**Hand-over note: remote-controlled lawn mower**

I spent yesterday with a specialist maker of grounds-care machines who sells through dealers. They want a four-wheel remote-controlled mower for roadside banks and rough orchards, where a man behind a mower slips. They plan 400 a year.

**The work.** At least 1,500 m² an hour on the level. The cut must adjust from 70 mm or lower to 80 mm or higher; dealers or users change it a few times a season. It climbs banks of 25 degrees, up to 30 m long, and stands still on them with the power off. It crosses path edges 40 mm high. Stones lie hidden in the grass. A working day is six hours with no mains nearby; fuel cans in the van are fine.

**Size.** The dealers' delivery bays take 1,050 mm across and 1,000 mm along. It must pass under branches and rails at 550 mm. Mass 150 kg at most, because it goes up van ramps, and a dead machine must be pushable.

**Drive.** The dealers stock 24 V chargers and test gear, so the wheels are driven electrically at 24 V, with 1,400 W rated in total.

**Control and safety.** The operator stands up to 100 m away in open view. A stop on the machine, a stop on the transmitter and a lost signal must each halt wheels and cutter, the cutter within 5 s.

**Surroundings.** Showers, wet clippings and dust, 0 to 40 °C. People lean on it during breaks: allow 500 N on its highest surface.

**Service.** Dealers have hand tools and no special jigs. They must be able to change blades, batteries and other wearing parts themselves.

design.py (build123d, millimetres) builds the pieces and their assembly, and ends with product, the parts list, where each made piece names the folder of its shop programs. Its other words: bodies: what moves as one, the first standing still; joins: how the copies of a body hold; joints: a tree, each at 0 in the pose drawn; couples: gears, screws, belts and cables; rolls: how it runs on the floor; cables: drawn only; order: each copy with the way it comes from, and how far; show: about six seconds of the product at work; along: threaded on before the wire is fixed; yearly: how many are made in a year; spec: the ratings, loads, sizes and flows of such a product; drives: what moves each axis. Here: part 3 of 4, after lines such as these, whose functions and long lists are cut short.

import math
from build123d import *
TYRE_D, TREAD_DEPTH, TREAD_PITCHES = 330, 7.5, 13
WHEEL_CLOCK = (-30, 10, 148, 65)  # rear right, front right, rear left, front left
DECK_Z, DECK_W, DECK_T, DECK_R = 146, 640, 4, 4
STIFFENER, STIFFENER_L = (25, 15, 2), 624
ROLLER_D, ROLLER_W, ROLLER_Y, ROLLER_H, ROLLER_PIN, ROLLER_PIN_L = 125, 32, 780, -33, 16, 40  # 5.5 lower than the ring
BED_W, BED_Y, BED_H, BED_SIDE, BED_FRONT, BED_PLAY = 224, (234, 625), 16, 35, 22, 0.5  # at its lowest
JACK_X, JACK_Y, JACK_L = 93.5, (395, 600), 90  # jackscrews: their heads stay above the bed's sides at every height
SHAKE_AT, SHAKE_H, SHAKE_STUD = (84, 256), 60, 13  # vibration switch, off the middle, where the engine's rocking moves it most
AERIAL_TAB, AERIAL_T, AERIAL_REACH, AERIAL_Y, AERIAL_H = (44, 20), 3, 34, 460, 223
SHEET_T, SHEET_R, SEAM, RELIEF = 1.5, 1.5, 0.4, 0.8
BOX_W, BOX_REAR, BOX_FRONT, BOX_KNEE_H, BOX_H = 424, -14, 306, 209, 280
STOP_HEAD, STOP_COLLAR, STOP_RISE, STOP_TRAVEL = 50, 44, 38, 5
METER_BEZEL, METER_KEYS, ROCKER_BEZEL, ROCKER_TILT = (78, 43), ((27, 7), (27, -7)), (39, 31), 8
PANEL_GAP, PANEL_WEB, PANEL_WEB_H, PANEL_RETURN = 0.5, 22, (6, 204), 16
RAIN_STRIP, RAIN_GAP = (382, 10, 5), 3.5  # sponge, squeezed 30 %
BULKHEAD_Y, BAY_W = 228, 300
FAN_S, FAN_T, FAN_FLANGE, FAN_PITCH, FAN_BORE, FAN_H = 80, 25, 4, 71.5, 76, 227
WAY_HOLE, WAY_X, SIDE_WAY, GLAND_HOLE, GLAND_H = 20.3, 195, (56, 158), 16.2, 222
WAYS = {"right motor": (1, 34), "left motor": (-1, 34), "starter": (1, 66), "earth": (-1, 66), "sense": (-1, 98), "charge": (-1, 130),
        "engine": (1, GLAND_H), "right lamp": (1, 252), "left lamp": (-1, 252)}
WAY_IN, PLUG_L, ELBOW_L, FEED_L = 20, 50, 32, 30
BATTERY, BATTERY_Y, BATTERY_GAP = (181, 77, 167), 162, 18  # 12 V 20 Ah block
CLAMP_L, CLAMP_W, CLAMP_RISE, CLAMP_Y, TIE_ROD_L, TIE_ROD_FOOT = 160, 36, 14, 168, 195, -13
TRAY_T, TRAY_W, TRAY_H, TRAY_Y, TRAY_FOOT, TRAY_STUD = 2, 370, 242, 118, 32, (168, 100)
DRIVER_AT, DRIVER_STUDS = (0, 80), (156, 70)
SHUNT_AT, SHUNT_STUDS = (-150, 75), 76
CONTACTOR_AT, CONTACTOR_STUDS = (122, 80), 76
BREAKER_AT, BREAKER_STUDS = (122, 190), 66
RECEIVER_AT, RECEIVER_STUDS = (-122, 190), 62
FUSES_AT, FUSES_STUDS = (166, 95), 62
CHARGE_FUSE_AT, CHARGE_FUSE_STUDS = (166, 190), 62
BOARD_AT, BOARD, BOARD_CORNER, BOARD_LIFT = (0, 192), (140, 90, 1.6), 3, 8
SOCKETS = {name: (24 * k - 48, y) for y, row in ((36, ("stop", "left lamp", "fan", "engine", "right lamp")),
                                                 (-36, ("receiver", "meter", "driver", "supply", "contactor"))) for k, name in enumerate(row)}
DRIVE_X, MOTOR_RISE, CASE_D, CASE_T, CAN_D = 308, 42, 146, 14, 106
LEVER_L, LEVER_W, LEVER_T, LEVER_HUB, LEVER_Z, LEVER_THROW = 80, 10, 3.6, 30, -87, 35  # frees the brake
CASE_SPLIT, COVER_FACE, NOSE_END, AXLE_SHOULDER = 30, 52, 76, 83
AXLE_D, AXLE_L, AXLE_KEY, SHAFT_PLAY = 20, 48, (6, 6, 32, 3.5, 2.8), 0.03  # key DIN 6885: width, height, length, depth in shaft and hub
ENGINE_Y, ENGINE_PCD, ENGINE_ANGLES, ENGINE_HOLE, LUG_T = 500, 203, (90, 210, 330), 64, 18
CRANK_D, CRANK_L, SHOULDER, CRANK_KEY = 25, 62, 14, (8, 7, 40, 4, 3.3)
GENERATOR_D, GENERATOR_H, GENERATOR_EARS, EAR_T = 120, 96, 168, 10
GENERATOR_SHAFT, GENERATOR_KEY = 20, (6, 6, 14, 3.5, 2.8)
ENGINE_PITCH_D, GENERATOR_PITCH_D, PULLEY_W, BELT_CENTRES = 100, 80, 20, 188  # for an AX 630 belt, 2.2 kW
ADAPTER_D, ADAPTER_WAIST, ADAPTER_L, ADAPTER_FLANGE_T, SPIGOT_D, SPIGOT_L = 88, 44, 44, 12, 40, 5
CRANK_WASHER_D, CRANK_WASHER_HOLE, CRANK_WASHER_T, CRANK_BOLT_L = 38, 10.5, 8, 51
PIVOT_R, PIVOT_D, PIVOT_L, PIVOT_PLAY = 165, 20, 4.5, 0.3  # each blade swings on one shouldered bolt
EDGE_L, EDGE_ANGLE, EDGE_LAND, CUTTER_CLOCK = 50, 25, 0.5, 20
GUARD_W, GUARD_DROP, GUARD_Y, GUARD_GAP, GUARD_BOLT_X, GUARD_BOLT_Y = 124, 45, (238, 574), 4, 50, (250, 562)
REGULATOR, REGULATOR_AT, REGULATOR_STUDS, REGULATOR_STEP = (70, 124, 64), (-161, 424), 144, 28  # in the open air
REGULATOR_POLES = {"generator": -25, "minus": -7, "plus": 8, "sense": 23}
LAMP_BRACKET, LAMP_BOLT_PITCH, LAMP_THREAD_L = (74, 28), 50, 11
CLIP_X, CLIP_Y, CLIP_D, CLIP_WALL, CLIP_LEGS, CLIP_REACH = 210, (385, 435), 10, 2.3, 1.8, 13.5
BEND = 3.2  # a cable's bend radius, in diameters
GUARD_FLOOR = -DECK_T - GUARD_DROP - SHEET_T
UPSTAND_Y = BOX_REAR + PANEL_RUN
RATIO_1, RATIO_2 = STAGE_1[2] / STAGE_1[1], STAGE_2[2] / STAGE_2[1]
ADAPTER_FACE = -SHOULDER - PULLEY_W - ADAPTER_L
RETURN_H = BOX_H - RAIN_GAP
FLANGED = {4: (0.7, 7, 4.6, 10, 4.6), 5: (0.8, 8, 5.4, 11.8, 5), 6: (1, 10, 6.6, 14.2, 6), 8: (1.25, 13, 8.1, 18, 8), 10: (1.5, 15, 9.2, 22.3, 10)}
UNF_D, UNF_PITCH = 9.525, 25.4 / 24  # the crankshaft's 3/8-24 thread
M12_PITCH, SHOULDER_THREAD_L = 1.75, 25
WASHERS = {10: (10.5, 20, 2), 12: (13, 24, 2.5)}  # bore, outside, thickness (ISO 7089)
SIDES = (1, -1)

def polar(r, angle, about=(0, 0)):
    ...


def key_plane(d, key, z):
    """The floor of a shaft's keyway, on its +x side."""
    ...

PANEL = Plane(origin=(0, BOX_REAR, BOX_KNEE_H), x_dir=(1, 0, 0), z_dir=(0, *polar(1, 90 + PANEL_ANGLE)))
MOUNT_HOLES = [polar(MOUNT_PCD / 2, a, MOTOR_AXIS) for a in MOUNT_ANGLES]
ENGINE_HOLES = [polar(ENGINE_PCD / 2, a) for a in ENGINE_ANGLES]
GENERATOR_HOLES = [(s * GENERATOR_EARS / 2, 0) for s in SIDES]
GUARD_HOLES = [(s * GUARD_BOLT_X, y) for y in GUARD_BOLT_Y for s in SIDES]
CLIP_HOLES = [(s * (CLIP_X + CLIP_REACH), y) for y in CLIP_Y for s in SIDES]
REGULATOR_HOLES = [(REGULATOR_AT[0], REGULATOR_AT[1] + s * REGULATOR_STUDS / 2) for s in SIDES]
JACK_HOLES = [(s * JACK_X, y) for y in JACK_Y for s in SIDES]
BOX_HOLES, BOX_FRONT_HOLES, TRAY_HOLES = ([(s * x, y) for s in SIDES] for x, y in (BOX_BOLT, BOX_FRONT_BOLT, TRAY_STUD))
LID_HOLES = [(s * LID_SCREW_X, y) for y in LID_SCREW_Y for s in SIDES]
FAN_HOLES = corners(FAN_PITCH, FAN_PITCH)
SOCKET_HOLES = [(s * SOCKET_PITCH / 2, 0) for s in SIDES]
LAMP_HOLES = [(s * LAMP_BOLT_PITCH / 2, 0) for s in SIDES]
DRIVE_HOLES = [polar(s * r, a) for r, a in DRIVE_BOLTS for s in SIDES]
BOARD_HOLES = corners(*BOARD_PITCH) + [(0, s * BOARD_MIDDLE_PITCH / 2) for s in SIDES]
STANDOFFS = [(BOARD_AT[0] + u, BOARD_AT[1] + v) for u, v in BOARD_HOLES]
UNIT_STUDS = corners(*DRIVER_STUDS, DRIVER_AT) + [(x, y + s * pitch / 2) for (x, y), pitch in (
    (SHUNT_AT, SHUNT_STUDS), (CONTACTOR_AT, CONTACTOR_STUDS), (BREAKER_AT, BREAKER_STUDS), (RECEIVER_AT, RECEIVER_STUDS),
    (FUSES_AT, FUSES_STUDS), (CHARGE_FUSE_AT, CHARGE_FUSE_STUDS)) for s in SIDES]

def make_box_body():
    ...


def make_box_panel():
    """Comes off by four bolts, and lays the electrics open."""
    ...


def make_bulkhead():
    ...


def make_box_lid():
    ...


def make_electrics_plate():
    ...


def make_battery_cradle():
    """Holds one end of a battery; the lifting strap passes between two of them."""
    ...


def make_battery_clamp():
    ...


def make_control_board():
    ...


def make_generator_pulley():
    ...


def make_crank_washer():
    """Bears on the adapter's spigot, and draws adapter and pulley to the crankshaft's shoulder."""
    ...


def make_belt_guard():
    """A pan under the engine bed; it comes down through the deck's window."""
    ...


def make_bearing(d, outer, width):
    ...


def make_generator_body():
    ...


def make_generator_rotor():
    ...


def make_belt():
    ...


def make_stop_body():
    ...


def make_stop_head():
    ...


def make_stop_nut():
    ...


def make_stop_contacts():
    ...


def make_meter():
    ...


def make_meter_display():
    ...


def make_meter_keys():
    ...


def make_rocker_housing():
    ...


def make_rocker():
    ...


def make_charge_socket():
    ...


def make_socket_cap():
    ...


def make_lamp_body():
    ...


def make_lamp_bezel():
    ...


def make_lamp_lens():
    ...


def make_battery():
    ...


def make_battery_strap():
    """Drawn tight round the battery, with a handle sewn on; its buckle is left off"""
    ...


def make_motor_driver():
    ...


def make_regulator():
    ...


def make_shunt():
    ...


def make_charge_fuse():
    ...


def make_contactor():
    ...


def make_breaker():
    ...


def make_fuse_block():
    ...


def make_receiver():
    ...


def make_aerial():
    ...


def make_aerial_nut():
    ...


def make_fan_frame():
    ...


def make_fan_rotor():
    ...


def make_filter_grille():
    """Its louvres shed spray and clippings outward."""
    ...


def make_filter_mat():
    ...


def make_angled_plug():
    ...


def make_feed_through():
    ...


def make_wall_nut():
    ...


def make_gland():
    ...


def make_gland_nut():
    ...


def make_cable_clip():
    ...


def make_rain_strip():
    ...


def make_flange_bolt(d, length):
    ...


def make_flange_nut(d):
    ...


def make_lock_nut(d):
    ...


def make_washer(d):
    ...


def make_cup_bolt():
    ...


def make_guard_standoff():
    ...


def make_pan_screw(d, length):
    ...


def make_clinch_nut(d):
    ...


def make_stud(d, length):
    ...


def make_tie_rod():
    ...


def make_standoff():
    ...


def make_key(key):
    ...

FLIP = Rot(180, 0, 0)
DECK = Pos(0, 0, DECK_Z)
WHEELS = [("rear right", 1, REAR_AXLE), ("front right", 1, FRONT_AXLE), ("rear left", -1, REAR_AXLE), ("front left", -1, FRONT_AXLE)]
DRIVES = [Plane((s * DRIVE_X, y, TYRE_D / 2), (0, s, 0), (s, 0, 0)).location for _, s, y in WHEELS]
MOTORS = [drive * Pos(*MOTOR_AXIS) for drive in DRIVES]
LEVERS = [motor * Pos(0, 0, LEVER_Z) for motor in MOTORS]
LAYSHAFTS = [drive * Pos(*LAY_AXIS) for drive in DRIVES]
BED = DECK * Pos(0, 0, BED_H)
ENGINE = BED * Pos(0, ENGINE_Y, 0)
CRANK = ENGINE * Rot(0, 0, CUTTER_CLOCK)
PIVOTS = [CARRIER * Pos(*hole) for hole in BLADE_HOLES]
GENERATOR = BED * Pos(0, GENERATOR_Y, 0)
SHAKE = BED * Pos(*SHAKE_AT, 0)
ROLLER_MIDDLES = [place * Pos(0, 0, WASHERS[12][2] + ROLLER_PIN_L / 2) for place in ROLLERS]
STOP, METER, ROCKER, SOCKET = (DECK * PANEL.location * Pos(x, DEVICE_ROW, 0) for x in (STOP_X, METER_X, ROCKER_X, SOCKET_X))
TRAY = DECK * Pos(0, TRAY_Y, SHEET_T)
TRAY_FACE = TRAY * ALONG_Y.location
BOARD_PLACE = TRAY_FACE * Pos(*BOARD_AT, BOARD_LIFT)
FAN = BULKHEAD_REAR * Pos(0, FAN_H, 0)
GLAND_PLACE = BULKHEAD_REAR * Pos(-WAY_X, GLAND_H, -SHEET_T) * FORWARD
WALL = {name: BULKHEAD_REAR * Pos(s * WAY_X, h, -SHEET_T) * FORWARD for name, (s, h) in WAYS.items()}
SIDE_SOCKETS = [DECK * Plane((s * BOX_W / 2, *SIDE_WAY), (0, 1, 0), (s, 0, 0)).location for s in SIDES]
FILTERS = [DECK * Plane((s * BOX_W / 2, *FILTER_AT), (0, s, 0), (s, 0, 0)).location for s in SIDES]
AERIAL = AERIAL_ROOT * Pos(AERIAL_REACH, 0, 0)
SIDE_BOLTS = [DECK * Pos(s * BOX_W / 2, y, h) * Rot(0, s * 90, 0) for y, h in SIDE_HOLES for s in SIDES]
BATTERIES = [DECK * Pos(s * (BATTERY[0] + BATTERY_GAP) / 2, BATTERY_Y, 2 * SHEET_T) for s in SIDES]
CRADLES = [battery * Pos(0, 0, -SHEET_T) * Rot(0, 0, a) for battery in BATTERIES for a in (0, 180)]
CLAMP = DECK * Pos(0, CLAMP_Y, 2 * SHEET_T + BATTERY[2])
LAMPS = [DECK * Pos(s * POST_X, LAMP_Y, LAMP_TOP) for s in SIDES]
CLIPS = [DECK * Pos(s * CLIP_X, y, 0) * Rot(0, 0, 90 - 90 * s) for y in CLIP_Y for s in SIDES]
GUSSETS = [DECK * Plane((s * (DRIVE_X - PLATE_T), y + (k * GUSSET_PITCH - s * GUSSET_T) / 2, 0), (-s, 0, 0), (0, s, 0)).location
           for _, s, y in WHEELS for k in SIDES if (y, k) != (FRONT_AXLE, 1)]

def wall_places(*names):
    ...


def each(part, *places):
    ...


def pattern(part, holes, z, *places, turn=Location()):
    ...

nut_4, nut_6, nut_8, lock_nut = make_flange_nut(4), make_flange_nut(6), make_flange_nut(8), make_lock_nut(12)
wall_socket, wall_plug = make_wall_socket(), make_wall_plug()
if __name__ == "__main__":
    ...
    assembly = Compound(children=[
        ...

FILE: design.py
        CRANK * Pos(0, 0, ADAPTER_FACE - SPIGOT_L) * FLIP * make_crank_washer(),  # Crank washer-1
        CRANK * Pos(0, 0, ADAPTER_FACE - SPIGOT_L - CRANK_WASHER_T) * FLIP * make_flange_bolt(UNF_D, CRANK_BOLT_L),  # Crank bolt-1
        GENERATOR * make_generator_body(),  # Generator body-1
        GENERATOR * make_generator_rotor(),  # Generator rotor-1
        GENERATOR * Pos(0, 0, 2) * make_bearing(25, 47, 12),  # Generator drive bearing-1
        GENERATOR * Pos(0, 0, GENERATOR_H - 14) * make_bearing(15, 32, 9),  # Generator end bearing-1
        *pattern(make_cup_bolt(), GENERATOR_HOLES, -DECK_T, GENERATOR, turn=FLIP),  # Generator bolt
        *pattern(nut_8, GENERATOR_HOLES, EAR_T, GENERATOR),  # Generator nut
        GENERATOR * key_plane(GENERATOR_SHAFT, GENERATOR_KEY, -SHOULDER - 9).location * make_key(GENERATOR_KEY),  # Generator key-1
        GENERATOR * Pos(0, 0, -SHOULDER - PULLEY_W) * make_generator_pulley(),  # Generator pulley-1
        GENERATOR * Pos(0, 0, -SHOULDER - PULLEY_W - DECK_T) * FLIP * make_flange_bolt(8, 20),  # Pulley bolt-1
        ENGINE * Pos(0, 0, -SHOULDER - PULLEY_W / 2) * Rot(0, 0, -90) * make_belt(),  # Belt-1
        BED * make_belt_guard(),  # Belt guard-1
        *pattern(make_guard_standoff(), GUARD_HOLES, -DECK_T, BED, turn=FLIP),  # Guard standoff
        *pattern(make_flange_bolt(6, 10), GUARD_HOLES, GUARD_FLOOR, BED, turn=FLIP),  # Guard bolt
        DECK * Pos(*REGULATOR_AT) * make_regulator(),  # Regulator-1
        *pattern(make_stud(6, 15), REGULATOR_HOLES, -DECK_T, DECK),  # Regulator stud
        *pattern(nut_6, REGULATOR_HOLES, 4, DECK),  # Regulator nut

        DECK * make_box_body(),  # Box body-1
        DECK * make_box_panel(),  # Box panel-1
        DECK * Pos(0, UPSTAND_Y + PANEL_RETURN - RAIN_STRIP[1] / 2 - 2, RETURN_H) * make_rain_strip(),  # Rain strip-1
        *[place * Pos(0, 0, -SHEET_T - PANEL_GAP - t) * FLIP * make_clinch_nut(6) for place, t in zip(SIDE_BOLTS, 4 * [SHEET_T] + 2 * [TRAY_T])],  # Side nut
        *each(make_flange_bolt(6, 10), *SIDE_BOLTS),  # Side bolt
        DECK * Pos(0, BULKHEAD_Y, 0) * make_bulkhead(),  # Bulkhead-1
        DECK * Pos(0, 0, BOX_H) * make_box_lid(),  # Box lid-1
        *pattern(make_clinch_nut(5), LID_HOLES, BOX_H - SHEET_T, DECK, turn=FLIP),  # Lid nut
        *pattern(make_pan_screw(5, 8), LID_HOLES, BOX_H + SHEET_T, DECK),  # Lid screw
        *pattern(make_flange_bolt(10, 40), BOX_HOLES, SHEET_T, DECK),  # Box bolt
        *pattern(make_washer(10), BOX_HOLES, -DECK_T - STIFFENER[1], DECK, turn=FLIP),  # Box washer
        *pattern(make_lock_nut(10), BOX_HOLES, -DECK_T - STIFFENER[1] - WASHERS[10][2], DECK, turn=FLIP),  # Box nut
        *pattern(make_flange_bolt(8, 16), BOX_FRONT_HOLES, SHEET_T, DECK),  # Box front bolt
        *pattern(nut_8, BOX_FRONT_HOLES, -DECK_T, DECK, turn=FLIP),  # Box front nut
        STOP * make_stop_body(),  # Stop body-1
        STOP * make_stop_head(),  # Stop head-1
        STOP * make_stop_nut(),  # Stop nut-1
        STOP * make_stop_contacts(),  # Stop contacts-1
        METER * make_meter(),  # Meter-1
        METER * make_meter_display(),  # Meter display-1
        METER * make_meter_keys(),  # Meter keys-1
        ROCKER * make_rocker_housing(),  # Rocker housing-1
        ROCKER * Rot(ROCKER_TILT, 0, 0) * make_rocker(),  # Rocker-1
        SOCKET * make_charge_socket(),  # Charge socket-1
        SOCKET * make_socket_cap(),  # Socket cap-1
        *pattern(make_pan_screw(4, 12), SOCKET_HOLES, 3, SOCKET),  # Socket screw
        *pattern(nut_4, SOCKET_HOLES, -SHEET_T, SOCKET, turn=FLIP),  # Socket nut
        *each(make_battery_cradle(), *CRADLES),  # Battery cradle
        *each(make_battery(), *BATTERIES),  # Battery
        *each(make_battery_strap(), *BATTERIES),  # Battery strap
        DECK * Pos(0, CLAMP_Y, SHEET_T) * make_clinch_nut(6),  # Tie rod nut-1
        DECK * Pos(0, CLAMP_Y, TIE_ROD_FOOT + TIE_ROD_L) * make_tie_rod(),  # Tie rod-1
        DECK * Pos(0, CLAMP_Y, -DECK_T) * FLIP * nut_6,  # Anchor nut-1
        CLAMP * make_battery_clamp(),  # Battery clamp-1
        CLAMP * Pos(0, 0, TRAY_T) * nut_6,  # Clamp nut-1
        TRAY * make_electrics_plate(),  # Electrics plate-1
        *pattern(make_stud(6, 12), TRAY_HOLES, 0, DECK),  # Plate stud
        *pattern(nut_6, TRAY_HOLES, SHEET_T + TRAY_T, DECK),  # Plate nut
        *pattern(make_stud(4, 12), UNIT_STUDS, -TRAY_T, TRAY_FACE),  # Unit stud
        *pattern(nut_4, UNIT_STUDS, 3, TRAY_FACE),  # Unit nut
        TRAY_FACE * Pos(*DRIVER_AT) * make_motor_driver(),  # Motor driver-1
        TRAY_FACE * Pos(*SHUNT_AT) * make_shunt(),  # Shunt-1
        TRAY_FACE * Pos(*CHARGE_FUSE_AT) * make_charge_fuse(),  # Charge fuse-1
        TRAY_FACE * Pos(*CONTACTOR_AT) * make_contactor(),  # Contactor-1
        TRAY_FACE * Pos(*BREAKER_AT) * make_breaker(),  # Breaker-1
        TRAY_FACE * Pos(*RECEIVER_AT) * make_receiver(),  # Receiver-1
        TRAY_FACE * Pos(*FUSES_AT) * make_fuse_block(),  # Fuse block-1
        *pattern(make_standoff(), STANDOFFS, -TRAY_T, TRAY_FACE),  # Standoff
        BOARD_PLACE * make_control_board(),  # Control board-1
        *pattern(make_pan_screw(3, 8), BOARD_HOLES, BOARD[2], BOARD_PLACE),  # Board screw
        FAN * make_fan_frame(),  # Fan frame-1
        FAN * make_fan_rotor(),  # Fan rotor-1
        *pattern(make_pan_screw(4, 12), FAN_HOLES, -SHEET_T, FAN, turn=FLIP),  # Fan screw
        *pattern(nut_4, FAN_HOLES, FAN_FLANGE, FAN),  # Fan nut
        *each(make_filter_grille(), *FILTERS),  # Filter grille
        *each(make_filter_mat(), *FILTERS),  # Filter mat
        *each(wall_socket, *wall_places("right motor", "left motor"), *SIDE_SOCKETS),  # Motor socket
        *each(wall_plug, *wall_places("right motor", "left motor")),  # Front motor plug
        *each(make_angled_plug(), *SIDE_SOCKETS),  # Rear motor plug
        *each(wall_socket, *wall_places("right lamp", "left lamp")),  # Lamp socket
        *each(wall_plug, *wall_places("right lamp", "left lamp")),  # Lamp plug
        WALL["engine"] * wall_socket,  # Engine socket-1
        WALL["engine"] * wall_plug,  # Engine plug-1
        WALL["sense"] * wall_socket,  # Sense socket-1
        WALL["sense"] * wall_plug,  # Sense plug-1
        *each(make_feed_through(), *wall_places("starter", "earth", "charge")),  # Feed-through
        *each(make_wall_nut(), *WALL.values(), *SIDE_SOCKETS),  # Wall nut
        GLAND_PLACE * make_gland(),  # Gland-1
        GLAND_PLACE * make_gland_nut(),  # Gland nut-1
        AERIAL * make_aerial(),  # Aerial-1
        AERIAL * make_aerial_nut(),  # Aerial nut-1

        *each(make_lamp_body(), *LAMPS),  # Lamp body
        *each(make_lamp_bezel(), *LAMPS),  # Lamp bezel
        *each(make_lamp_lens(), *LAMPS),  # Lamp lens
        *pattern(make_flange_bolt(6, 12), LAMP_HOLES, DECK_T, *LAMPS),  # Lamp bolt
        *each(make_cable_clip(), *CLIPS),  # Cable clip
        *pattern(make_stud(5, 12), CLIP_HOLES, -DECK_T, DECK),  # Clip stud
        *pattern(make_flange_nut(5), CLIP_HOLES, CLIP_LEGS, DECK),  # Clip nut
    ])


# ---------------------------------------------------------------- The product

GREY, WHITE, ORANGE, BLACK = "#343c48 paint", "#f2f4f8 paint", "#ff6a1a paint", "black plastic"
ALLOY, ZINC, BLACKENED = "aluminium", "zinc steel", "blackened steel"
S235, DC01, C45, BLADE_STEEL = "mild steel S235", "steel DC01", "steel C45", "alloy steel 42CrMo4"
GEAR_MOTOR = "gear motor 24 V 350 W, spur gearbox 46:1, 65 rpm, with spring-applied brake 2 N m and its release lever"
WHEEL = "pneumatic wheel 13 x 4.10-6, lugged, with inner tube and two-piece rim"
PETROL_ENGINE = "vertical-shaft petrol engine 196 cc, 3.6 kW at 3000 rpm, governed, automatic choke, shaft 25 mm, 24 V electric start, flywheel brake with 24 V release"
ALTERNATOR = "permanent-magnet generator 28 V 1500 W"
STOP_BUTTON = "emergency stop button 22 mm, large mushroom head, twist release, 2 NC"
BATTERY_METER = "battery meter 24 V, LCD, snap-in 71 x 37"
ROCKER_SWITCH = "sealed rocker switch 24 V 20 A, green lamp, snap-in 34 x 26"
INLET = "charging inlet 3-pin 30 V 10 A, with rubber cap"
HEADLAMP = "LED headlamp 24 V 18 W, IP67"
BOX_FAN = "axial fan 80 x 80 x 25, 24 V 2.4 W"
GLAND = "nylon cable gland M16 x 1.5 with locknut, for cable of 4.5 to 10 mm, IP68"
AIR_INLET = "louvred filter grille 80 x 80, snap-in 68 x 68, with washable mat, IP54"
WHIP = "aerial 2.4 GHz with SMA bulkhead socket"


def made(name, material, finish, *threads):
    return {name: {"folder": name.lower().replace(" ", "_"), "material": material, "finish": finish, **({"threads": list(threads)} if threads else {})}}


def bought(name, sold_as, material, finish, grams, *threads, **more):
    return {name: {"bought": sold_as, "material": material, "finish": finish, "grams": grams, **({"threads": list(threads)} if threads else {}), **more}}


def thread(d, z0, z1, at=(0, 0), male=False, pitch=None):
    return {"male": male, "d": d, "pitch": pitch or FLANGED[d][0], "from": [*at, z0], "to": [*at, z1]}


def bolt(name, d, length, finish=ZINC, patch=False):
    grams = round(0.0062 * d * d * (length + 2.2 * d), 1)
    sold_as = f"hex flange bolt M{d} x {length}, class 8.8, zinc plated, DIN 6921" + ", with locking patch" * patch
    return bought(name, sold_as, "steel, class 8.8", finish, grams, thread(d, -2 * FLANGED[d][0], -length, male=True))


def nut(name, d):
    return bought(name, f"serrated flange nut M{d}, class 8, zinc plated, DIN 6923", "steel, class 8", ZINC, round(0.017 * d ** 3, 1), thread(d, 0, FLANGED[d][4]))


def shoulder_bolt(name, use, d, length, grams):
    sold_as = f"mower {use} bolt, shoulder {d} x {length}, M12 x {SHOULDER_THREAD_L}, low hex head, class 10.9, zinc flake"
    return bought(name, sold_as, "steel, class 10.9", ZINC, grams, thread(12, -2, -SHOULDER_THREAD_L, male=True, pitch=M12_PITCH))


def connector(poles, amps, socket, *plugs):
    """A wall socket and its plugs; each number of poles has a key of its own."""
    series = f"{poles}-pole {amps} A, keyed, IP67"
    parts = bought(socket, f"round panel socket M20, {series}", "pa66", BLACK, 14, WAY_THREAD, thread(18, 4, 15, male=True, pitch=1))
    for name, form in zip(plugs, ("straight", "angled")):
        parts |= bought(name, f"round cable plug, {form}, {series}", "pa66", BLACK, 22, thread(18, 4, 15, pitch=1))
    return parts


def standard(name, size, **more):
    return {name: {"bought": size, **more}}


def copies(name, count, first=1):
    return [f"{name}-{k}" for k in range(first, first + count)]


def point(place, x=0, y=0, z=0):
    return [round(v, 2) for v in (place * Pos(x, y, z)).position]


def put(names, way=(0, 0, 1), travel=60, **more):
    return {"put": names.split(", ") if isinstance(names, str) else names, "from": list(way), "travel": travel, **more}


def bring(names, *moves):
    return {"put": names.split(", ") if isinstance(names, str) else names, "path": [list(move) for move in moves]}


def group(name, *steps):
    return {"group": name, "steps": list(steps)}

UP, DOWN, AHEAD, BEHIND = (0, 0, 1), (0, 0, -1), (0, 1, 0), (0, -1, 0)
OUT_OF_PANEL, INTO_PANEL = tuple(PANEL.z_dir), tuple(-PANEL.z_dir)
WAY_THREAD = thread(20, 0, -9, male=True, pitch=1.5)

pieces = {
    **{k: v for name in ("Deck", "Deck rib", "Front rib", "Cutter ring", "Bed rail", "Stiffener", "Sleeve", "Rear post", "Front post", "Rail", "Riser", "Cross member",
                         "Motor bracket", "Motor gusset", "Lamp bracket", "Aerial tab", "Top plate", "Top tube", "Top sleeve") for k, v in made(name, S235, GREY).items()},
    **made("Engine bed", S235, GREY, *[thread(6, -DECK_T, 0, at) for at in GUARD_HOLES + JACK_HOLES]),
    **{k: v for name in ("Box body", "Box panel", "Bulkhead", "Battery cradle", "Box lid", "Belt guard") for k, v in made(name, DC01, GREY).items()},
    **made("Right fairing", DC01, WHITE), **made("Left fairing", DC01, WHITE), **made("Fairing brow", DC01, WHITE), **made("Fairing stay", S235, WHITE),
    **made("Electrics plate", DC01, ZINC), **made("Battery clamp", DC01, ZINC),
    **made("Control board", "FR4", "green"),
    **made("Hub", S235, "black paint"), **made("Hub flange", S235, "black paint"), **made("Retainer", S235, BLACKENED),
    **made("Engine pulley", C45, ZINC), **made("Generator pulley", C45, ZINC),
    **made("Blade adapter", C45, ZINC, *[thread(8, 0, ADAPTER_FLANGE_T, at) for at in DRIVE_HOLES]),
    **made("Crank washer", S235, ZINC), **made("Blade carrier", S235, ZINC),
    **made("Blade", BLADE_STEEL, "black paint"),

    **bought("Tyre", WHEEL, "rubber", "black rubber", 1750),
    **bought("Inner tube", WHEEL, "butyl rubber", "black rubber", 245),
    **bought("Outer rim", WHEEL, "steel", ORANGE, 430),  # with the valve's hole
    **bought("Inner rim", WHEEL, "steel", ORANGE, 430),
    **bought("Roller", "anti-scalp wheel for mower decks 125 x 32, bore 16", "PP", BLACK, 150),
    **bought("Gear case", GEAR_MOTOR, ALLOY, ALLOY, 620, *[thread(6, 0, CASE_T, at) for at in MOUNT_HOLES]),
    **bought("Gear cover", GEAR_MOTOR, ALLOY, ALLOY, 350),
    **bought("Motor can", GEAR_MOTOR, "steel", "black paint", 900),
    **bought("End shield", GEAR_MOTOR, ALLOY, ALLOY, 180),
    **bought("Brake", GEAR_MOTOR, "steel", BLACKENED, 420),
    **bought("Brake lever", GEAR_MOTOR, "steel", ZINC, 35),
    **bought("Armature", GEAR_MOTOR, "steel", "copper", 1000),
    **bought("Layshaft", GEAR_MOTOR, "steel", "bright steel", 230),
    **bought("Axle", GEAR_MOTOR, "steel", "bright steel", 950, thread(10, AXLE_SHOULDER + AXLE_L, AXLE_SHOULDER + AXLE_L - 25)),
    **bought("Armature bearing", GEAR_MOTOR, "steel", "bright steel", 19),  # 6000-2RS
    **bought("Layshaft bearing", GEAR_MOTOR, "steel", "bright steel", 19),  # 6000-2RS
    **bought("Inner axle bearing", GEAR_MOTOR, "steel", "bright steel", 30),  # 6002-2RS
    **bought("Outer axle bearing", GEAR_MOTOR, "steel", "bright steel", 80),  # 6005-2RS
    **bought("Axle seal", GEAR_MOTOR, "rubber NBR", "black rubber", 9),  # 25 x 40 x 7
    **bought("Engine block", PETROL_ENGINE, ALLOY, ALLOY, 5000, *[thread(10, 0, LUG_T, at) for at in ENGINE_HOLES]),
    **bought("Crankshaft", PETROL_ENGINE, "steel", "bright steel", 3900, thread(UNF_D, -CRANK_L, 30 - CRANK_L, pitch=UNF_PITCH)),
    **bought("Engine shroud", PETROL_ENGINE, "pa6", BLACK, 1000),
    **bought("Fuel tank", PETROL_ENGINE, "HDPE", BLACK, 500),
    **bought("Air filter", PETROL_ENGINE, "PP", BLACK, 600),
    **bought("Silencer", PETROL_ENGINE, "steel", "#8a6c4c paint", 900),
    **bought("Starter", PETROL_ENGINE, "steel", ZINC, 1000),
    **bought("Generator body", ALTERNATOR, ALLOY, ALLOY, 2100),
    **bought("Generator rotor", ALTERNATOR, "steel", "bright steel", 1200, thread(8, 2 - SHOULDER - PULLEY_W, 22 - SHOULDER - PULLEY_W)),
    **bought("Generator drive bearing", ALTERNATOR, "steel", "bright steel", 80),  # 6005-2RS
    **bought("Generator end bearing", ALTERNATOR, "steel", "bright steel", 30),  # 6002-2RS
    **bought("Belt", "cogged raw-edge V-belt AX, 13 x 8, inside length 630", "rubber", "black rubber", 70, flexible=True),

    **bought("Stop body", STOP_BUTTON, "pa6", "#f0c030 plastic", 22, thread(22, -13, -0.5, male=True, pitch=1.5)),
    **bought("Stop head", STOP_BUTTON, "pa6", "#e02a38 plastic", 24),
    **bought("Stop nut", STOP_BUTTON, "pa6", "grey plastic", 4, thread(22, -SHEET_T - 6, -SHEET_T, pitch=1.5)),
    **bought("Stop contacts", STOP_BUTTON, "pa6", "grey plastic", 28),
    **bought("Meter", BATTERY_METER, "ABS", "#c8ccd0 plastic", 45),
    **bought("Meter display", BATTERY_METER, "glass", "#5c6460 plastic", 4),
    **bought("Meter keys", BATTERY_METER, "silicone", "dark grey plastic", 0.5),
    **bought("Rocker housing", ROCKER_SWITCH, "pa66", BLACK, 18),
    **bought("Rocker", ROCKER_SWITCH, "pc", "#10a080 plastic", 5),
    **bought("Charge socket", INLET, "pa66", BLACK, 24),
    **bought("Socket cap", INLET, "rubber", "black rubber", 9),
    **bought("Lamp body", HEADLAMP, ALLOY, "#2c3036 paint", 170),
    **bought("Lamp bezel", HEADLAMP, ALLOY, "#e4e6ea paint", 190, *[thread(6, 0, -LAMP_THREAD_L, at) for at in LAMP_HOLES]),
    **bought("Lamp lens", HEADLAMP, "pc", "clear", 35),
    **bought("Battery", "sealed lead-acid battery 12 V 20 Ah, 181 x 77 x 167", "ABS", BLACK, 5600),
    **bought("Battery strap", "battery lifting strap with buckle and handle, webbing 25 x 1.2", "polyester webbing", "black fabric", 15),
    **bought("Motor driver", "four-channel H-bridge motor driver 24 V, 4 x 30 A, 4 x 40 A peak, with overvoltage limit, and current limit, I2t cut-back and brake output on each", ALLOY, ALLOY, 700),
    **bought("Regulator", "MOSFET rectifier and charge regulator 24 V 55 A, potted, IP67, with battery current limit by shunt, and float stage", ALLOY, "dark grey paint", 780),
    **bought("Shunt", "current shunt 200 A 50 mV, on a base", "brass", "brass", 150),
    **bought("Charge fuse", "holder with bolt-down fuse 70 A 32 V", "pa66", BLACK, 40),
    **bought("Contactor", "DC contactor 150 A, breaks 600 A, coil 24 V 4 W", "pa66", BLACK, 320),
    **bought("Breaker", "thermal circuit breaker 150 A 48 V, manual trip and reset", "bakelite", BLACK, 120),
    **bought("Fuse block", "fuse block 32 V, 2 ways, with blade fuses of 7.5 and 10 A", "pa66", BLACK, 40),
    **bought("Receiver", "radio receiver 2.4 GHz, 6 channels, 5 V, fail-safe, sold paired with its two-stick transmitter", "ABS", BLACK, 18),  # the transmitter is packed loose
    **bought("Aerial", WHIP, "TPE", BLACK, 10, thread(6.35, -9, -0.5, male=True, pitch=0.7)),
    **bought("Aerial nut", WHIP, "brass", "brass", 0.4, thread(6.35, -AERIAL_T - 2, -AERIAL_T, pitch=0.7)),
    **bought("Fan frame", BOX_FAN, "pbt, glass-filled", BLACK, 43.5),
    **bought("Fan rotor", BOX_FAN, "pbt, glass-filled", "dark grey plastic", 30),
    **bought("Gland", GLAND, "pa6", BLACK, 6.4, thread(16, 0, -7, male=True, pitch=1.5)),
    **bought("Gland nut", GLAND, "pa6", BLACK, 1.3, thread(16, -SHEET_T, -SHEET_T - 5, pitch=1.5)),
    **connector(4, 40, "Motor socket", "Front motor plug", "Rear motor plug"), **connector(2, 10, "Lamp socket", "Lamp plug"),
    **connector(7, 10, "Engine socket", "Engine plug"), **connector(3, 10, "Sense socket", "Sense plug"),
    **bought("Feed-through", "insulated feed-through terminal 150 A, body M20, studs M6, with boots", "pa66", BLACK, 32, WAY_THREAD),
    **bought("Wall nut", "nylon locknut M20 x 1.5", "pa6", BLACK, 1, thread(20, -SHEET_T, -SHEET_T - 4, pitch=1.5)),
    **bought("Filter grille", AIR_INLET, "ABS", "dark grey plastic", 48),
    **bought("Filter mat", AIR_INLET, "foam", "white plastic", 1),
    **bought("Cable clip", "cushioned steel clip for 10 mm cable, M5", ZINC, ZINC, 6.5),
    **bought("Rain strip", "self-adhesive EPDM sponge strip 10 x 5, cut to 382", "foam", "black rubber", 3),
    **standard("Nose pad", "FOOT 10x3"),

    **bolt("Rim bolt", 8, 25, BLACKENED), **bolt("Box front bolt", 8, 16), **bolt("Box bolt", 10, 40, BLACKENED),
    **bolt("Motor bolt", 6, 16, patch=True), **bolt("Side bolt", 6, 10, patch=True), **bolt("Carrier bolt", 8, 20, patch=True), **bolt("Pulley bolt", 8, 20, patch=True),
    **bolt("Axle bolt", 10, 25, BLACKENED, patch=True), **bolt("Engine bolt", 10, 20, patch=True), **bolt("Guard bolt", 6, 10, patch=True), **bolt("Lamp bolt", 6, 12, patch=True),
    **bought("Bed bolt", "serrated hex flange bolt M10 x 20, class 8.8, zinc plated, DIN 6921", "steel, class 8.8", ZINC, 26, thread(10, -3, -20, male=True)),
    **bought("Bed nut", "hex weld nut M10, DIN 929", S235, GREY, 11, thread(10, -1, 8)),
    **bought("Jackscrew", f"hex screw M6 x {JACK_L}, threaded to the head, class 8.8, zinc plated, DIN 933, with nylon locking strip", "steel, class 8.8", ZINC, 19,
             thread(6, -2, -JACK_L, male=True)),
    **bought("Vibration switch", "vibration switch 24 V, adjustable limit and delay, output closed at rest, stud M8, with plug-on lead, IP67", "steel", "bright steel", 120,
             thread(8, 0, -SHAKE_STUD, male=True)),
    **nut("Switch nut", 8),
    **bought("Generator bolt", "cup square bolt M8 x 25, short neck, class 8.8, zinc plated, ISO 8678", "steel, class 8.8", ZINC, 16, thread(8, -5, -25, male=True)),
    **bought("Guard standoff", "hexagon standoff M6 x 45, male-female, steel, with locking patch", "steel", ZINC, 29,
             thread(6, 0, -8, male=True), thread(6, GUARD_DROP, GUARD_DROP - 12)),
    **shoulder_bolt("Blade bolt", "blade", PIVOT_D, PIVOT_L, 66), **shoulder_bolt("Roller bolt", "wheel", ROLLER_PIN, ROLLER_PIN_L, 118),
    **bought("Crank bolt", "hex flange bolt 3/8-24 UNF x 2 in, grade 8, with locking patch", "steel, class 10.9", ZINC, 41,
             thread(UNF_D, -2, -CRANK_BOLT_L, male=True, pitch=UNF_PITCH)),
    **nut("Socket nut", 4), **nut("Unit nut", 4), **nut("Fan nut", 4), **nut("Clip nut", 5),
    **nut("Regulator nut", 6), **nut("Anchor nut", 6), **nut("Clamp nut", 6), **nut("Plate nut", 6),
    **nut("Rim nut", 8), **nut("Generator nut", 8), **nut("Box front nut", 8),
    **standard("Blade nut", "ISO7040 M12"), **standard("Roller nut", "ISO7040 M12"), **standard("Roller washer", "ISO7089 M12"),
    **standard("Box nut", "ISO7040 M10", finish=BLACKENED), **standard("Box washer", "ISO7089 M10", finish=BLACKENED),
    # The screws of fairings, top plate, lid and board are set with a removable threadlocker.
    **standard("Fairing screw", "ISO7380 M6x20"), **standard("Top rear screw", "ISO7380 M6x35"), **standard("Top front screw", "ISO7380 M6x20"),
    **standard("Lid screw", "ISO7045 M5x8"),
    **standard("Socket screw", "ISO7045 M4x12"), **standard("Fan screw", "ISO7045 M4x12"), **standard("Board screw", "ISO7045 M3x8"),
    **standard("Lid nut", "CLINCH M5"), **standard("Side nut", "CLINCH M6"), **standard("Tie rod nut", "CLINCH M6"), **standard("Tie rod", f"ROD M6x{TIE_ROD_L}"),
    **standard("Regulator stud", "STUD M6x15"), **standard("Clip stud", "STUD M5x12"),
    **standard("Plate stud", "STUD M6x12"), **standard("Unit stud", "STUD M4x12"), **standard("Standoff", "STANDOFF M3x10"),
    **bought("Rivet nut", "blind rivet nut M6, flat head, sheet 0.5-3, steel", ZINC, ZINC, 4.3, thread(6, -7.5, -14)),
    **bought("Axle key", "parallel key DIN6885 A 6 x 6 x 32, steel C45", C45, "bright steel", 8.7),
    **bought("Crank key", "parallel key DIN6885 A 8 x 7 x 40, steel C45", C45, "bright steel", 17),
    **bought("Generator key", "parallel key DIN6885 A 6 x 6 x 14, steel C45", C45, "bright steel", 3.6),
}

bodies = {"frame": ["Deck-1"],
          "cutter": ["Crankshaft-1", "Crank key-1", "Engine pulley-1", "Blade adapter-1", "Blade carrier-1", "Crank washer-1", "Crank bolt-1",
                     *copies("Blade bolt", 2), *copies("Blade nut", 2), *copies("Carrier bolt", 4)],
          "generator": ["Generator rotor-1", "Generator key-1", "Generator pulley-1", "Retainer-5", "Pulley bolt-1"],
          "fan": ["Fan rotor-1"], "stop": ["Stop head-1"], "rocker": ["Rocker-1"]}
joints = [{"name": "cutter", "type": "hinge", "on": "frame", "moves": "cutter", "at": point(ENGINE), "axis": DOWN},
          {"name": "generator", "type": "hinge", "on": "frame", "moves": "generator", "at": point(GENERATOR), "axis": DOWN},
          {"name": "fan", "type": "hinge", "on": "frame", "moves": "fan", "at": point(FAN), "axis": BEHIND},
          {"name": "stop", "type": "slide", "on": "frame", "moves": "stop", "at": point(STOP), "axis": INTO_PANEL, "range": [0, STOP_TRAVEL], "holds_by": ["Stop head-1", "Stop body-1"]},
          {"name": "rocker", "type": "hinge", "on": "frame", "moves": "rocker", "at": point(ROCKER), "axis": [-1, 0, 0], "range": [0, 2 * ROCKER_TILT], "holds_by": ["Rocker-1", "Rocker housing-1"]}]
for k, side in enumerate(("right", "left")):  # the blades stand out by their own pull, 4.7 kN each
    bodies[f"{side} blade"], bodies[f"{side} roller"] = [f"Blade-{k + 1}"], [f"Roller-{k + 1}"]
    joints += [{"name": f"{side} blade", "type": "hinge", "on": "cutter", "moves": f"{side} blade", "at": point(PIVOTS[k]), "axis": UP, "holds_by": "load"},
               {"name": f"{side} roller", "type": "hinge", "on": "frame", "moves": f"{side} roller", "at": point(ROLLER_MIDDLES[k]), "axis": [-1, 0, 0]}]
couples = [{"follows": "generator", "drive": "cutter", "between": ["Generator pulley-1", "Engine pulley-1"], "belt": "Belt-1"}]
# 3.6 kW at 3000 rpm is 11 N m, of which the generator takes 6 at its full 1500 W; the blades' tips run at 86 m/s.
# Ring, rails and bed put the engine's rocking at 67 Hz, a third above its speed.
drives = [{"joint": "cutter", "by": ["Engine block-1", "Crankshaft-1"], "rated": 11, "peak": 12, "speed": 18000, "brake": True}]
motor_steps, wheel_steps = [], []
for k, (corner, side, _) in enumerate(WHEELS):
    n, out, back = k + 1, (side, 0, 0), (-side, 0, 0)
    wheel, layshaft, armature, lever = (f"{corner} {name}" for name in ("wheel", "layshaft", "armature", "brake lever"))
    tyre_set = [f"{name}-{n}" for name in ("Tyre", "Inner tube", "Outer rim", "Inner rim")]
    rim_bolts, rim_nuts = copies("Rim bolt", 4, 4 * k + 1), copies("Rim nut", 4, 4 * k + 1)
    bodies[wheel] = [*tyre_set, *rim_bolts, *rim_nuts, *[f"{name}-{n}" for name in ("Axle", "Axle key", "Hub", "Hub flange", "Retainer", "Axle bolt")]]
    bodies[layshaft], bodies[armature], bodies[lever] = [f"Layshaft-{n}"], [f"Armature-{n}"], [f"Brake lever-{n}"]
    for name, place in ((wheel, DRIVES[k]), (layshaft, LAYSHAFTS[k]), (armature, MOTORS[k])):
        joints.append({"name": name, "type": "hinge", "on": "frame", "moves": name, "at": point(place), "axis": [-1, 0, 0]})
    joints.append({"name": lever, "type": "hinge", "on": "frame", "moves": lever, "at": point(LEVERS[k]), "axis": out, "range": [0, LEVER_THROW],
                   "holds_by": [f"Brake lever-{n}", f"Brake-{n}"]})
    couples += [{"follows": layshaft, "drive": wheel, "ratio": -RATIO_2, "between": [f"Layshaft-{n}", f"Axle-{n}"], "unit": True},
                {"follows": armature, "drive": layshaft, "ratio": -RATIO_1, "between": [f"Armature-{n}", f"Layshaft-{n}"], "unit": True}]
    # 350 W at 3000 rpm is 1.11 N m; through 46:1 at 75 % the wheel has 38 N m at 65 rpm, or 4 km/h. Up a steep bank the lower pair runs in its short-time rating.
    drives.append({"joint": wheel, "by": [f"Motor can-{n}", f"Armature-{n}"], "rated": 38, "peak": 76, "speed": 390, "brake": True})
    unit = [f"{name}-{n}" for name in ("Gear case", "Gear cover", "Motor can", "End shield", "Brake", "Brake lever", "Armature", "Layshaft", "Axle",
                                       "Inner axle bearing", "Outer axle bearing", "Axle seal")]
    unit += copies("Armature bearing", 2, 2 * k + 1) + copies("Layshaft bearing", 2, 2 * k + 1)
    motor_steps += [put(unit, out, 150), put(copies("Motor bolt", 4, 4 * k + 1), back, 130)]
    wheel_steps += [put(f"Axle key-{n}", (0, *polar(1, 90 + side * (WHEEL_CLOCK[k] - 90))), 20),
                    group(f"{corner} hub", put(f"Hub-{n}"), put(f"Hub flange-{n}", out)),
                    group(wheel, put(tyre_set), put(f"@{corner} hub", back, 100), put(rim_bolts, out, 70), put(rim_nuts, back, 60)),
                    put(f"@{wheel}", out, 120), put(f"Retainer-{n}", out, 40), put(f"Axle bolt-{n}", out, 50)]

# MIG welds, and spot welds under the cradles, all before coating; their beads are left off
joins = [[a, "Deck-1", "weld"] for a in ["Stiffener-1", "Deck rib-1", "Front rib-1", "Cutter ring-1", *copies("Bed rail", 2), *copies("Rear post", 2), *copies("Front post", 2),
                                         *copies("Motor bracket", 4), *copies("Motor gusset", len(GUSSETS))]]
joins += [[f"Motor gusset-{k + 1}", f"Motor bracket-{n}", "weld"] for k, n in enumerate((1, 1, 2, 3, 3, 4))]
joins += [["Front rib-1", a, "weld"] for a in ("Motor bracket-2", "Motor bracket-4", *copies("Bed rail", 2))] + [[a, "Engine bed-1", "weld"] for a in copies("Bed nut", 4)]
for k in range(4):
    joins += [[f"Hub flange-{k + 1}", f"Hub-{k + 1}", "weld"], [f"Riser-{k + 1}", f"Rail-{k // 2 + 1}", "weld"], [f"Cross member-{k % 2 + 1}", f"Riser-{k + 1}", "weld"]]
for n, fairing in ((1, "Right fairing-1"), (2, "Left fairing-1")):
    joins += [[f"{name}-{n}", to, "weld"] for name, to in (("Sleeve", "Stiffener-1"), ("Top sleeve", "Top tube-1"), ("Rear post", f"Rail-{n}"), ("Front post", f"Rail-{n}"),
                                                         ("Lamp bracket", f"Rail-{n}"), ("Fairing brow", fairing), ("Fairing stay", fairing))]
joins += [["Aerial tab-1", "Rail-2", "weld"], ["Top tube-1", "Top plate-1", "weld"], *[[a, "Box body-1", "weld"] for a in ["Bulkhead-1", *copies("Battery cradle", 4)]]]
joins += [[f"Rivet nut-{k + 1}", f"Cross member-{k // 2 % 2 + 1}", "crimp"] for k in range(8)] + [[f"Rivet nut-{8 + n}", f"Rear post-{n}", "crimp"] for n in (1, 2)]
# Self-clinching nuts, studs and standoffs: the sheet flows into their grooves, which are left off
for sheet, clinched in (("Deck-1", copies("Regulator stud", 2) + copies("Clip stud", 4)), ("Box body-1", ["Tie rod nut-1", *copies("Lid nut", 4), *copies("Plate stud", 2)]),
                        ("Box panel-1", copies("Side nut", 4)),
                        ("Electrics plate-1", copies("Side nut", 2, 5) + copies("Unit stud", len(UNIT_STUDS)) + copies("Standoff", len(STANDOFFS)))):
    joins += [[a, sheet, "press"] for a in clinched]
joins += [["Meter-1", "Box panel-1", "snap"], ["Rocker housing-1", "Box panel-1", "snap"], *[[a, "Box body-1", "snap"] for a in copies("Filter grille", 2)]]
joins += [[f"Battery strap-{n}", f"Battery-{n}", "tie"] for n in (1, 2)]
joins += [["Rain strip-1", "Box panel-1", "glue"], ["Nose pad-1", "Rail-1", "glue"], ["Nose pad-2", "Rail-2", "glue"]]  # self-adhesive


def from_sides(name, numbers, way=1):
    """Copies that stand right and left in turn: from outside, or with way -1 from the middle."""
    return [put([f"{name}-{n}" for n in numbers[k::2]], (way * s, 0, 0), 25) for k, s in enumerate(SIDES)]


WALL_PARTS = [*copies("Motor socket", 2), *copies("Lamp socket", 2), "Engine socket-1", "Sense socket-1", *copies("Feed-through", 3), "Gland-1"]
order = [
    put("Deck-1"), put(copies("Regulator stud", 2) + copies("Clip stud", 4), DOWN, 20),
    put("Deck rib-1", DOWN, 100), put("Cutter ring-1", DOWN, 100), put("Stiffener-1", DOWN), put(copies("Sleeve", 2), DOWN),
    put(copies("Motor bracket", 4)), put(copies("Motor gusset", len(GUSSETS)), UP, 140), put("Front rib-1", UP, 140), put(copies("Bed rail", 2), UP, 140),
    put(copies("Rear post", 2) + copies("Front post", 2)), put(copies("Rail", 2)), put(copies("Lamp bracket", 2), DOWN, 30), put("Aerial tab-1", (1, 0, 0), 30),
    put(copies("Riser", 4)), put(copies("Cross member", 2)), put(copies("Rivet nut", 8), UP, 30), put(copies("Rivet nut", 2, 9), AHEAD, 30),
    *motor_steps,
    group("power unit", put("Engine bed-1"), *from_sides("Bed nut", (1, 2, 3, 4), -1),
          put(copies("Jackscrew", 4), UP, 100), put("Vibration switch-1"), put("Switch nut-1", DOWN, 30),
          put("Generator body-1, Generator rotor-1, Generator drive bearing-1, Generator end bearing-1"), put(copies("Generator bolt", 2), DOWN, 40), put(copies("Generator nut", 2), UP, 30),
          put("Engine block-1, Crankshaft-1, Engine shroud-1, Fuel tank-1, Air filter-1, Silencer-1, Starter-1", UP, 200), put(copies("Engine bolt", 3), DOWN, 40),
          put("Crank key-1", (*polar(1, CUTTER_CLOCK), 0), 20), put("Generator key-1", (1, 0, 0), 20), put("Engine pulley-1, Generator pulley-1", DOWN, 70),
          put("Retainer-5", DOWN, 30), put("Pulley bolt-1", DOWN, 40), {"put": ["Belt-1"], "in_place": "wound"},  # endless, laid over the pulleys with the generator slid in
          put(copies("Guard standoff", 4), DOWN, 70), put("Belt guard-1", DOWN, 80), put(copies("Guard bolt", 4), DOWN, 30)),
    bring("@power unit", (0, 0, 100), (0, 130, 0), (0, 0, 300)), *from_sides("Bed bolt", (1, 2, 3, 4)),
    put("Blade adapter-1", DOWN, 60), put("Crank washer-1", DOWN, 30), put("Crank bolt-1", DOWN, 60),
    group("cutter", put("Blade carrier-1"), put(copies("Blade", 2), DOWN, 30), put(copies("Blade bolt", 2), DOWN, 40), put(copies("Blade nut", 2), UP, 30)),
    put("@cutter", DOWN, 40), put(copies("Carrier bolt", 4), DOWN, 40), bring("Regulator-1", (0, 0, 20), (-20, 0, 0), (0, 0, 400)), put(copies("Regulator nut", 2), UP, 30),
    group("box", put("Box body-1"), bring(copies("Lid nut", 4), (0, 0, -20), (0, -340, 0)), put("Tie rod nut-1", UP, 300), put(copies("Plate stud", 2), DOWN, 20),
          bring(copies("Battery cradle", 4), (0, 0, 20), (0, -260, 0)), put("Bulkhead-1", AHEAD, 120),
          put(WALL_PARTS, AHEAD, 120), put([*copies("Wall nut", len(WALL)), "Gland nut-1"], BEHIND, 25),
          *from_sides("Motor socket", (3, 4)), *from_sides("Wall nut", (len(WALL) + 1, len(WALL) + 2), -1),
          *[put(f"Filter grille-{n}, Filter mat-{n}", (s, 0, 0), 20) for n, s in zip((1, 2), SIDES)],
          put("Fan frame-1, Fan rotor-1", UP, 120), put(copies("Fan screw", 4), AHEAD, 120),
          *[bring(f"Fan nut-{k + 1}", (0, -8, 0), (math.copysign(14, x), 0, 0), (0, 0, 140)) for k, (x, _) in enumerate(FAN_HOLES)]),
    put("@box", BEHIND, 400), bring(copies("Box bolt", 2), (0, 0, 50), (0, -60, 0)), put(copies("Box washer", 2), DOWN, 30), put(copies("Box nut", 2), DOWN, 30),
    put(copies("Box front bolt", 2), UP, 30), put(copies("Box front nut", 2), DOWN, 30), put("Tie rod-1", UP, 300), put("Anchor nut-1", DOWN, 40),
    group("electrics", put("Electrics plate-1"), *from_sides("Side nut", (5, 6), -1), put(copies("Unit stud", len(UNIT_STUDS)) + copies("Standoff", len(STANDOFFS)), AHEAD, 20),
          put("Motor driver-1, Shunt-1, Charge fuse-1, Contactor-1, Breaker-1, Fuse block-1, Receiver-1, Control board-1", BEHIND),
          put(copies("Unit nut", len(UNIT_STUDS)) + copies("Board screw", len(STANDOFFS)), BEHIND)),
    bring("@electrics", (0, 0, 12), (0, -180, 0)), put(copies("Plate nut", 2), UP, 20), *from_sides("Side bolt", (5, 6)),
    *[step for n in (1, 2) for step in (group(f"battery {n}", put(f"Battery-{n}"), put(f"Battery strap-{n}", (1, 0, 0), 120)), put(f"@battery {n}", UP, 320))],
    put("Battery clamp-1", UP, 160), put("Clamp nut-1", UP, 150),
    group("panel", put("Box panel-1"), *from_sides("Side nut", (1, 2, 3, 4), -1), put("Rain strip-1"),
          put("Stop body-1, Stop head-1", OUT_OF_PANEL), put("Stop nut-1", INTO_PANEL), put("Stop contacts-1", INTO_PANEL),
          put("Meter-1, Meter display-1, Meter keys-1", OUT_OF_PANEL), put("Rocker housing-1, Rocker-1", OUT_OF_PANEL),
          put("Charge socket-1, Socket cap-1", OUT_OF_PANEL), put(copies("Socket screw", 2), OUT_OF_PANEL), put(copies("Socket nut", 2), INTO_PANEL)),
    put("@panel", BEHIND, 140), *from_sides("Side bolt", (1, 2, 3, 4)), put("Box lid-1", AHEAD, 320), put(copies("Lid screw", 4), UP, 30),
    *[put(f"Lamp body-{n}, Lamp bezel-{n}, Lamp lens-{n}", AHEAD, 300) for n in (1, 2)], put(copies("Lamp bolt", 4), UP, 40),
    put("Aerial-1"), put("Aerial nut-1", DOWN, 20), put(copies("Cable clip", 4), UP, 30), put(copies("Clip nut", 4), UP, 30), put(copies("Nose pad", 2)),
    bring(copies("Front motor plug", 2), (0, 30, 0), (0, 0, 140), (0, 80, 0), (0, 0, 300)), bring([*copies("Lamp plug", 2), "Engine plug-1", "Sense plug-1"], (0, 120, 0), (0, 0, 300)),
    *[put(f"Rear motor plug-{n}", (s, 0, 0), 150) for n, s in zip((1, 2), SIDES)],
    *[step for n, s in zip((1, 2), SIDES) for step in (
        put(f"Roller washer-{n}", (s, 0, 0)), put(f"Roller-{n}", (s, 0, 0)), put(f"Roller bolt-{n}", (s, 0, 0), 80), put(f"Roller nut-{n}", (-s, 0, 0), 30))],
    *wheel_steps,
    *[step for n, s, name in ((1, 1, "Right fairing"), (2, -1, "Left fairing")) for step in (
        group(name.lower(), put(f"{name}-1"), put(f"Fairing brow-{n}"), put(f"Fairing stay-{n}", AHEAD, 100)),
        bring(f"@{name.lower()}", (0, 0, 16), (s * 30, 0, 0), (0, 0, 300)))],
    put(copies("Fairing screw", 4), UP, 30), *[bring(f"Fairing screw-{n}", (0, 40, 0), (-s * 40, 0, 0), (0, 800, 0)) for n, s in zip((5, 6), SIDES)],
    group("top", put("Top tube-1"), put(copies("Top sleeve", 2)), put("Top plate-1")), put("@top"), put(copies("Top rear screw", 2) + copies("Top front screw", 2)),
]


def lead(d, colour, *turns):
    """A cable in straight runs from turn to turn, with round bends."""
    spots = [Vector(*turn) for turn in turns]
    ways = [(b - a).normalized() for a, b in zip(spots, spots[1:])]
    through = [(spots[0], ways[0])]
    for spot, a, b in zip(spots[1:], ways, ways[1:]):
        tangent = BEND * d * math.tan(math.radians(a.get_angle(b)) / 2)
        through += [(spot - a * tangent, a), (spot + b * tangent, b)]
    through.append((spots[-1], ways[-1]))
    return {"d": d, "finish": colour, "through": [["frame", [round(v, 2) for v in spot], [round(v, 4) for v in way]] for spot, way in through]}


def on_plate(at, u, h, depth):
    return point(TRAY_FACE, at[0] + u, at[1] + h, depth)


def plug(name, out):
    """The last run of a cable, from a turn that stands off the board into its socket."""
    return [point(BOARD_PLACE, *SOCKETS[name], BOARD[2] + PLUG_H + z) for z in (out, 0)]


def terminal(u, out):
    """The last run onto a stud of the motor driver."""
    return [on_plate(DRIVER_AT, u, 35, 32 + z) for z in (out, 0)]


def outside(name, out):
    """The last run onto a plug or feed-through of the bulkhead."""
    end = FEED_L if name in ("starter", "earth", "charge") else PLUG_L
    return [point(WALL[name], 0, 0, end + z) for z in (out, 0)]


def lane(name, y):
    """The first run from the bulkhead's inner side, back beside a battery."""
    x, start, z = point(WALL[name], 0, 0, -WAY_IN)
    return [(x, start, z), (x, y, z)]


def pole(name, h):
    """The first run up from a plug of the regulator."""
    x, y = REGULATOR_AT[0] + REGULATOR_POLES[name], REGULATOR_AT[1] + (REGULATOR_STEP - REGULATOR[1]) / 2
    return [(x, y, DECK_Z + z) for z in (30, h)]


def over_plate(s, stud):
    """From a battery's outer pole over the electrics plate, and down onto a stud."""
    return [(s * POLE_X[1], POLE_Y, POLE_Z), (s * POLE_X[1], POLE_Y, ARCH_Z), (*stud[:2], ARCH_Z), stud]


def bus(out):
    """The last run onto the contactor's live stud, which the breaker feeds."""
    return [on_plate(CONTACTOR_AT, 0, 15, 54 + z) for z in (out, 0)]


def fuse_way(u):
    """The last run down into a way of the fuse block."""
    return [on_plate(FUSES_AT, u, h, 16) for h in (36, 23)]


def clipped(s):
    """The run back along the deck through a side's clips."""
    return [(s * CLIP_X, y, CLIP_Z) for y in (CLIP_Y[1] + 34, CLIP_Y[0] - 20)]


def behind(device, u, v, depth, out):
    """The first run from a panel device's tag."""
    return [point(device, u, v, -depth - z) for z in (0, out)]


RED, SHEATH = "red plastic", "black rubber"
# Diameters: sheathed 3 x 6 mm2 and 2 x 2.5 + 2 x 1 mm2; single cores of 25, 16, 10 and 1 mm2; a motor's bare cores; signal cable or coax
PHASES, MOTOR_LEAD, MAIN, STARTING, CHARGING, WIRE, LOOM, THIN = 12, 10, 9.5, 8, 6.5, 2.5, 8, 4.5
PLUG_H, CLIP_Z, ARCH_Z, LAMP_RUN_Y = 8, DECK_Z + CLIP_D / 2 + CLIP_WALL, DECK_Z + 260, 58
POLE_X, POLE_Y, POLE_Z = (BATTERY_GAP / 2 + 6, BATTERY_GAP / 2 + BATTERY[0] - 12), BATTERY_Y - BATTERY[1] / 2 + 12, DECK_Z + 2 * SHEET_T + BATTERY[2]
SHIELD_TOP, SIDE_Y, SIDE_Z = TYRE_D / 2 + MOTOR_RISE + CAN_D / 2, SIDE_WAY[0], DECK_Z + SIDE_WAY[1]

# Rails
#   24 V power, 72 A rated and 144 A peak: two 12 V 20 Ah batteries, through the 150 A breaker, which is also the isolator, to the
#       contactor's live stud, and through the 150 A contactor to the motor driver. 25 mm2.
#   Charge, 55 A: the generator feeds the breaker's battery stud through the regulator and a 70 A fuse, so that a tripped breaker cuts
#       off both. 10 mm2. The regulator reads the battery's own current and temperature at the shunt, holds it to 6 A (0.3 C), and
#       falls from 28.8 V to 27.3 V when it is full; the rest goes to the wheels. The inlet charges the live stud through a 10 A fuse.
#   24 V control: from that stud through a 7.5 A fuse and the rocker to the control board's 5 A fuse; 3 A with lamps, fan and coils. 1 mm2.
#   5 V: the board's converter, 0.5 A, for its controller and the receiver.
#   Minus: the motor driver's stud, to which engine, frame and regulator are bonded; from there through the shunt to the battery.
# Loads
#   Wheel motors, 18 A rated and 36 A peak: each has its own channel of the motor driver, set to 36 A for 10 s, 27 A for 60 s
#       and 18 A for good. Downhill the motors charge the battery; at 28.9 V the driver slows them, and at last shorts them.
#       Each spring-applied brake hangs on its channel's brake output, and closes when that is dead; a thrown release lever opens
#       the coil's circuit, and the driver then won't start. One four-core cable each. Brushed motors: no encoders.
#   Starter, 40 A: from the live stud through its own solenoid, 16 mm2. Solenoid, ignition, the flywheel brake's release coil and
#       the vibration switch are on the board's engine socket.
#   Vibration switch: its output opens when the bed shakes too hard, or when its lead breaks. The board then drops the run relay, and
#       keeps it down until the rocker has been off.
#   Stop button: its two contacts and the board's run relay lie in series with the contactor's coil, the starter's solenoid, the flywheel
#       brake's coil and the ignition relay, whose back contact earths the magneto. The radio stop opens both relays.
#   Contactor, lamps and fan: a low-side switch each on the board. Meter: the control rail. Receiver: pulses to the board, which mixes
#       speed and steering for the driver's left and right pair of channels.
# Every lead outside the box ends in a plug or lug, and those to the engine bed hang in loops that follow its 30 mm.
# A cable of several cores ends at one point, lugs on one stud and leads in one plug share their last run, and the ties along the rails, the terminals' boots
# and the 300 mm of slack that lets the panel be laid down are left off
cables = [
    lead(MAIN, RED, *[(s * POLE_X[0], POLE_Y, POLE_Z - 7) for s in SIDES]),  # batteries in series
    lead(MAIN, RED, *over_plate(1, on_plate(BREAKER_AT, 13, -8, 35))),
    lead(MAIN, RED, on_plate(BREAKER_AT, -13, -16, 35), on_plate(BREAKER_AT, -13, -40, 35), on_plate(CONTACTOR_AT, 0, 40, 48), on_plate(CONTACTOR_AT, 0, 19, 48)),
    lead(MAIN, RED, on_plate(CONTACTOR_AT, -4, -15, 48), on_plate(DRIVER_AT, 60, -15, 52), *terminal(10, 42)),
    lead(MAIN, BLACK, *over_plate(-1, on_plate(SHUNT_AT, 0, 24, 41))),
    lead(MAIN, BLACK, on_plate(SHUNT_AT, 4, -20, 41), on_plate(DRIVER_AT, -60, -15, 52), *terminal(-10, 42)),

    lead(PHASES, SHEATH, *[point(GENERATOR, -52, 0, GENERATOR_H + z) for z in (0, 48)], point(GENERATOR, -172, -16, GENERATOR_H + 48),
         *pole("generator", BED_H + GENERATOR_H + 48)[::-1]),
    lead(CHARGING, RED, *pole("plus", WAYS["charge"][1]), *outside("charge", 40)),
    lead(CHARGING, RED, *lane("charge", 106), *[on_plate(DRIVER_AT, u, 57, 12) for u in (-150, 140)], *[on_plate(CHARGE_FUSE_AT, 0, h, 34) for h in (-42, -17.5)]),
    lead(CHARGING, RED, on_plate(CHARGE_FUSE_AT, -2, 13.5, 37), on_plate(BREAKER_AT, 16, -9.5, 37)),
    lead(CHARGING, BLACK, *pole("minus", WAYS["earth"][1]), *outside("earth", 34)),
    lead(THIN, SHEATH, *pole("sense", WAYS["sense"][1]), *outside("sense", 24)),
    lead(THIN, SHEATH, *lane("sense", 92), on_plate(SHUNT_AT, -28, 0, 26), on_plate(SHUNT_AT, -8, 0, 21)),
    lead(STARTING, RED, *[point(ENGINE, x, -58, 60) for x in (148, 180)], point(ENGINE, 184, -120, 24), *outside("starter", 50)),
    lead(STARTING, RED, *lane("starter", 36), *bus(28)),
    lead(STARTING, BLACK, *[point(ENGINE, *polar(r, 200), 62) for r in (96, 131)], (-124, 345, DECK_Z + 76), *outside("earth", 34)),
    lead(STARTING, BLACK, *lane("earth", 4), *terminal(-10, 82)),
    lead(THIN, SHEATH, point(ENGINE, 48, -83, 94), point(ENGINE, 62, -108, 94), point(ENGINE, 176, -130, 94), *outside("engine", 40)),
    lead(THIN, SHEATH, *[point(SHAKE, 0, 0, z) for z in (SHAKE_H, SHAKE_H + 40)], *outside("engine", 40)),
    lead(THIN, SHEATH, *lane("engine", 66), *plug("engine", 34)),
    lead(THIN, SHEATH, point(FAN, 0, 39, FAN_T), (0, 80, DECK_Z + FAN_H + 39), *plug("fan", 20)),
    lead(THIN, SHEATH, *[point(AERIAL, 0, 0, z) for z in (-9, -32)], (-WAY_X, 360, 337), *[(-WAY_X, y, DECK_Z + GLAND_H) for y in (320, 105)],
         *[on_plate(RECEIVER_AT, 9, h, 13) for h in (48, 23)]),
    lead(THIN, SHEATH, on_plate(RECEIVER_AT, 16, -10, 10), on_plate(RECEIVER_AT, 36, -10, 10), on_plate(RECEIVER_AT, 40, -25, 38), *plug("receiver", 20)),
    lead(THIN, SHEATH, on_plate(DRIVER_AT, 0, 0, 42), on_plate(DRIVER_AT, 0, 0, 70), *plug("driver", 52)),
    lead(THIN, SHEATH, *behind(METER, 19, 0, 20, 30), *plug("meter", 44)),
    lead(THIN, SHEATH, point(STOP, 10, 0, -35), point(STOP, 60, 0, -35), *plug("stop", 46)),
    lead(THIN, SHEATH, on_plate(CONTACTOR_AT, -23, 20, 28), on_plate(CONTACTOR_AT, -42, 20, 28), on_plate(CONTACTOR_AT, -42, 62, 38), *plug("contactor", 20)),
    lead(THIN, RED, on_plate(CONTACTOR_AT, 4, 15, 48), *[on_plate(FUSES_AT, 0, 0, z) for z in (48, 30)]),
    lead(WIRE, RED, *behind(ROCKER, 7, 6, 29, 14), (150, 72, 320), (150, 72, 279), *fuse_way(-6)),
    lead(WIRE, RED, *behind(ROCKER, -7, 6, 29, 14), *plug("supply", 40)),
    lead(WIRE, BLACK, *behind(ROCKER, -7, -6, 29, 10), (30, 42, 345), (-4, 76, 318), *plug("meter", 16)),  # return of the rocker's lamp
    lead(WIRE, BLACK, on_plate(DRIVER_AT, -6, 37, 28), on_plate(DRIVER_AT, 12, 50, 28), on_plate(DRIVER_AT, 18, 58, 38), *plug("supply", 20)),
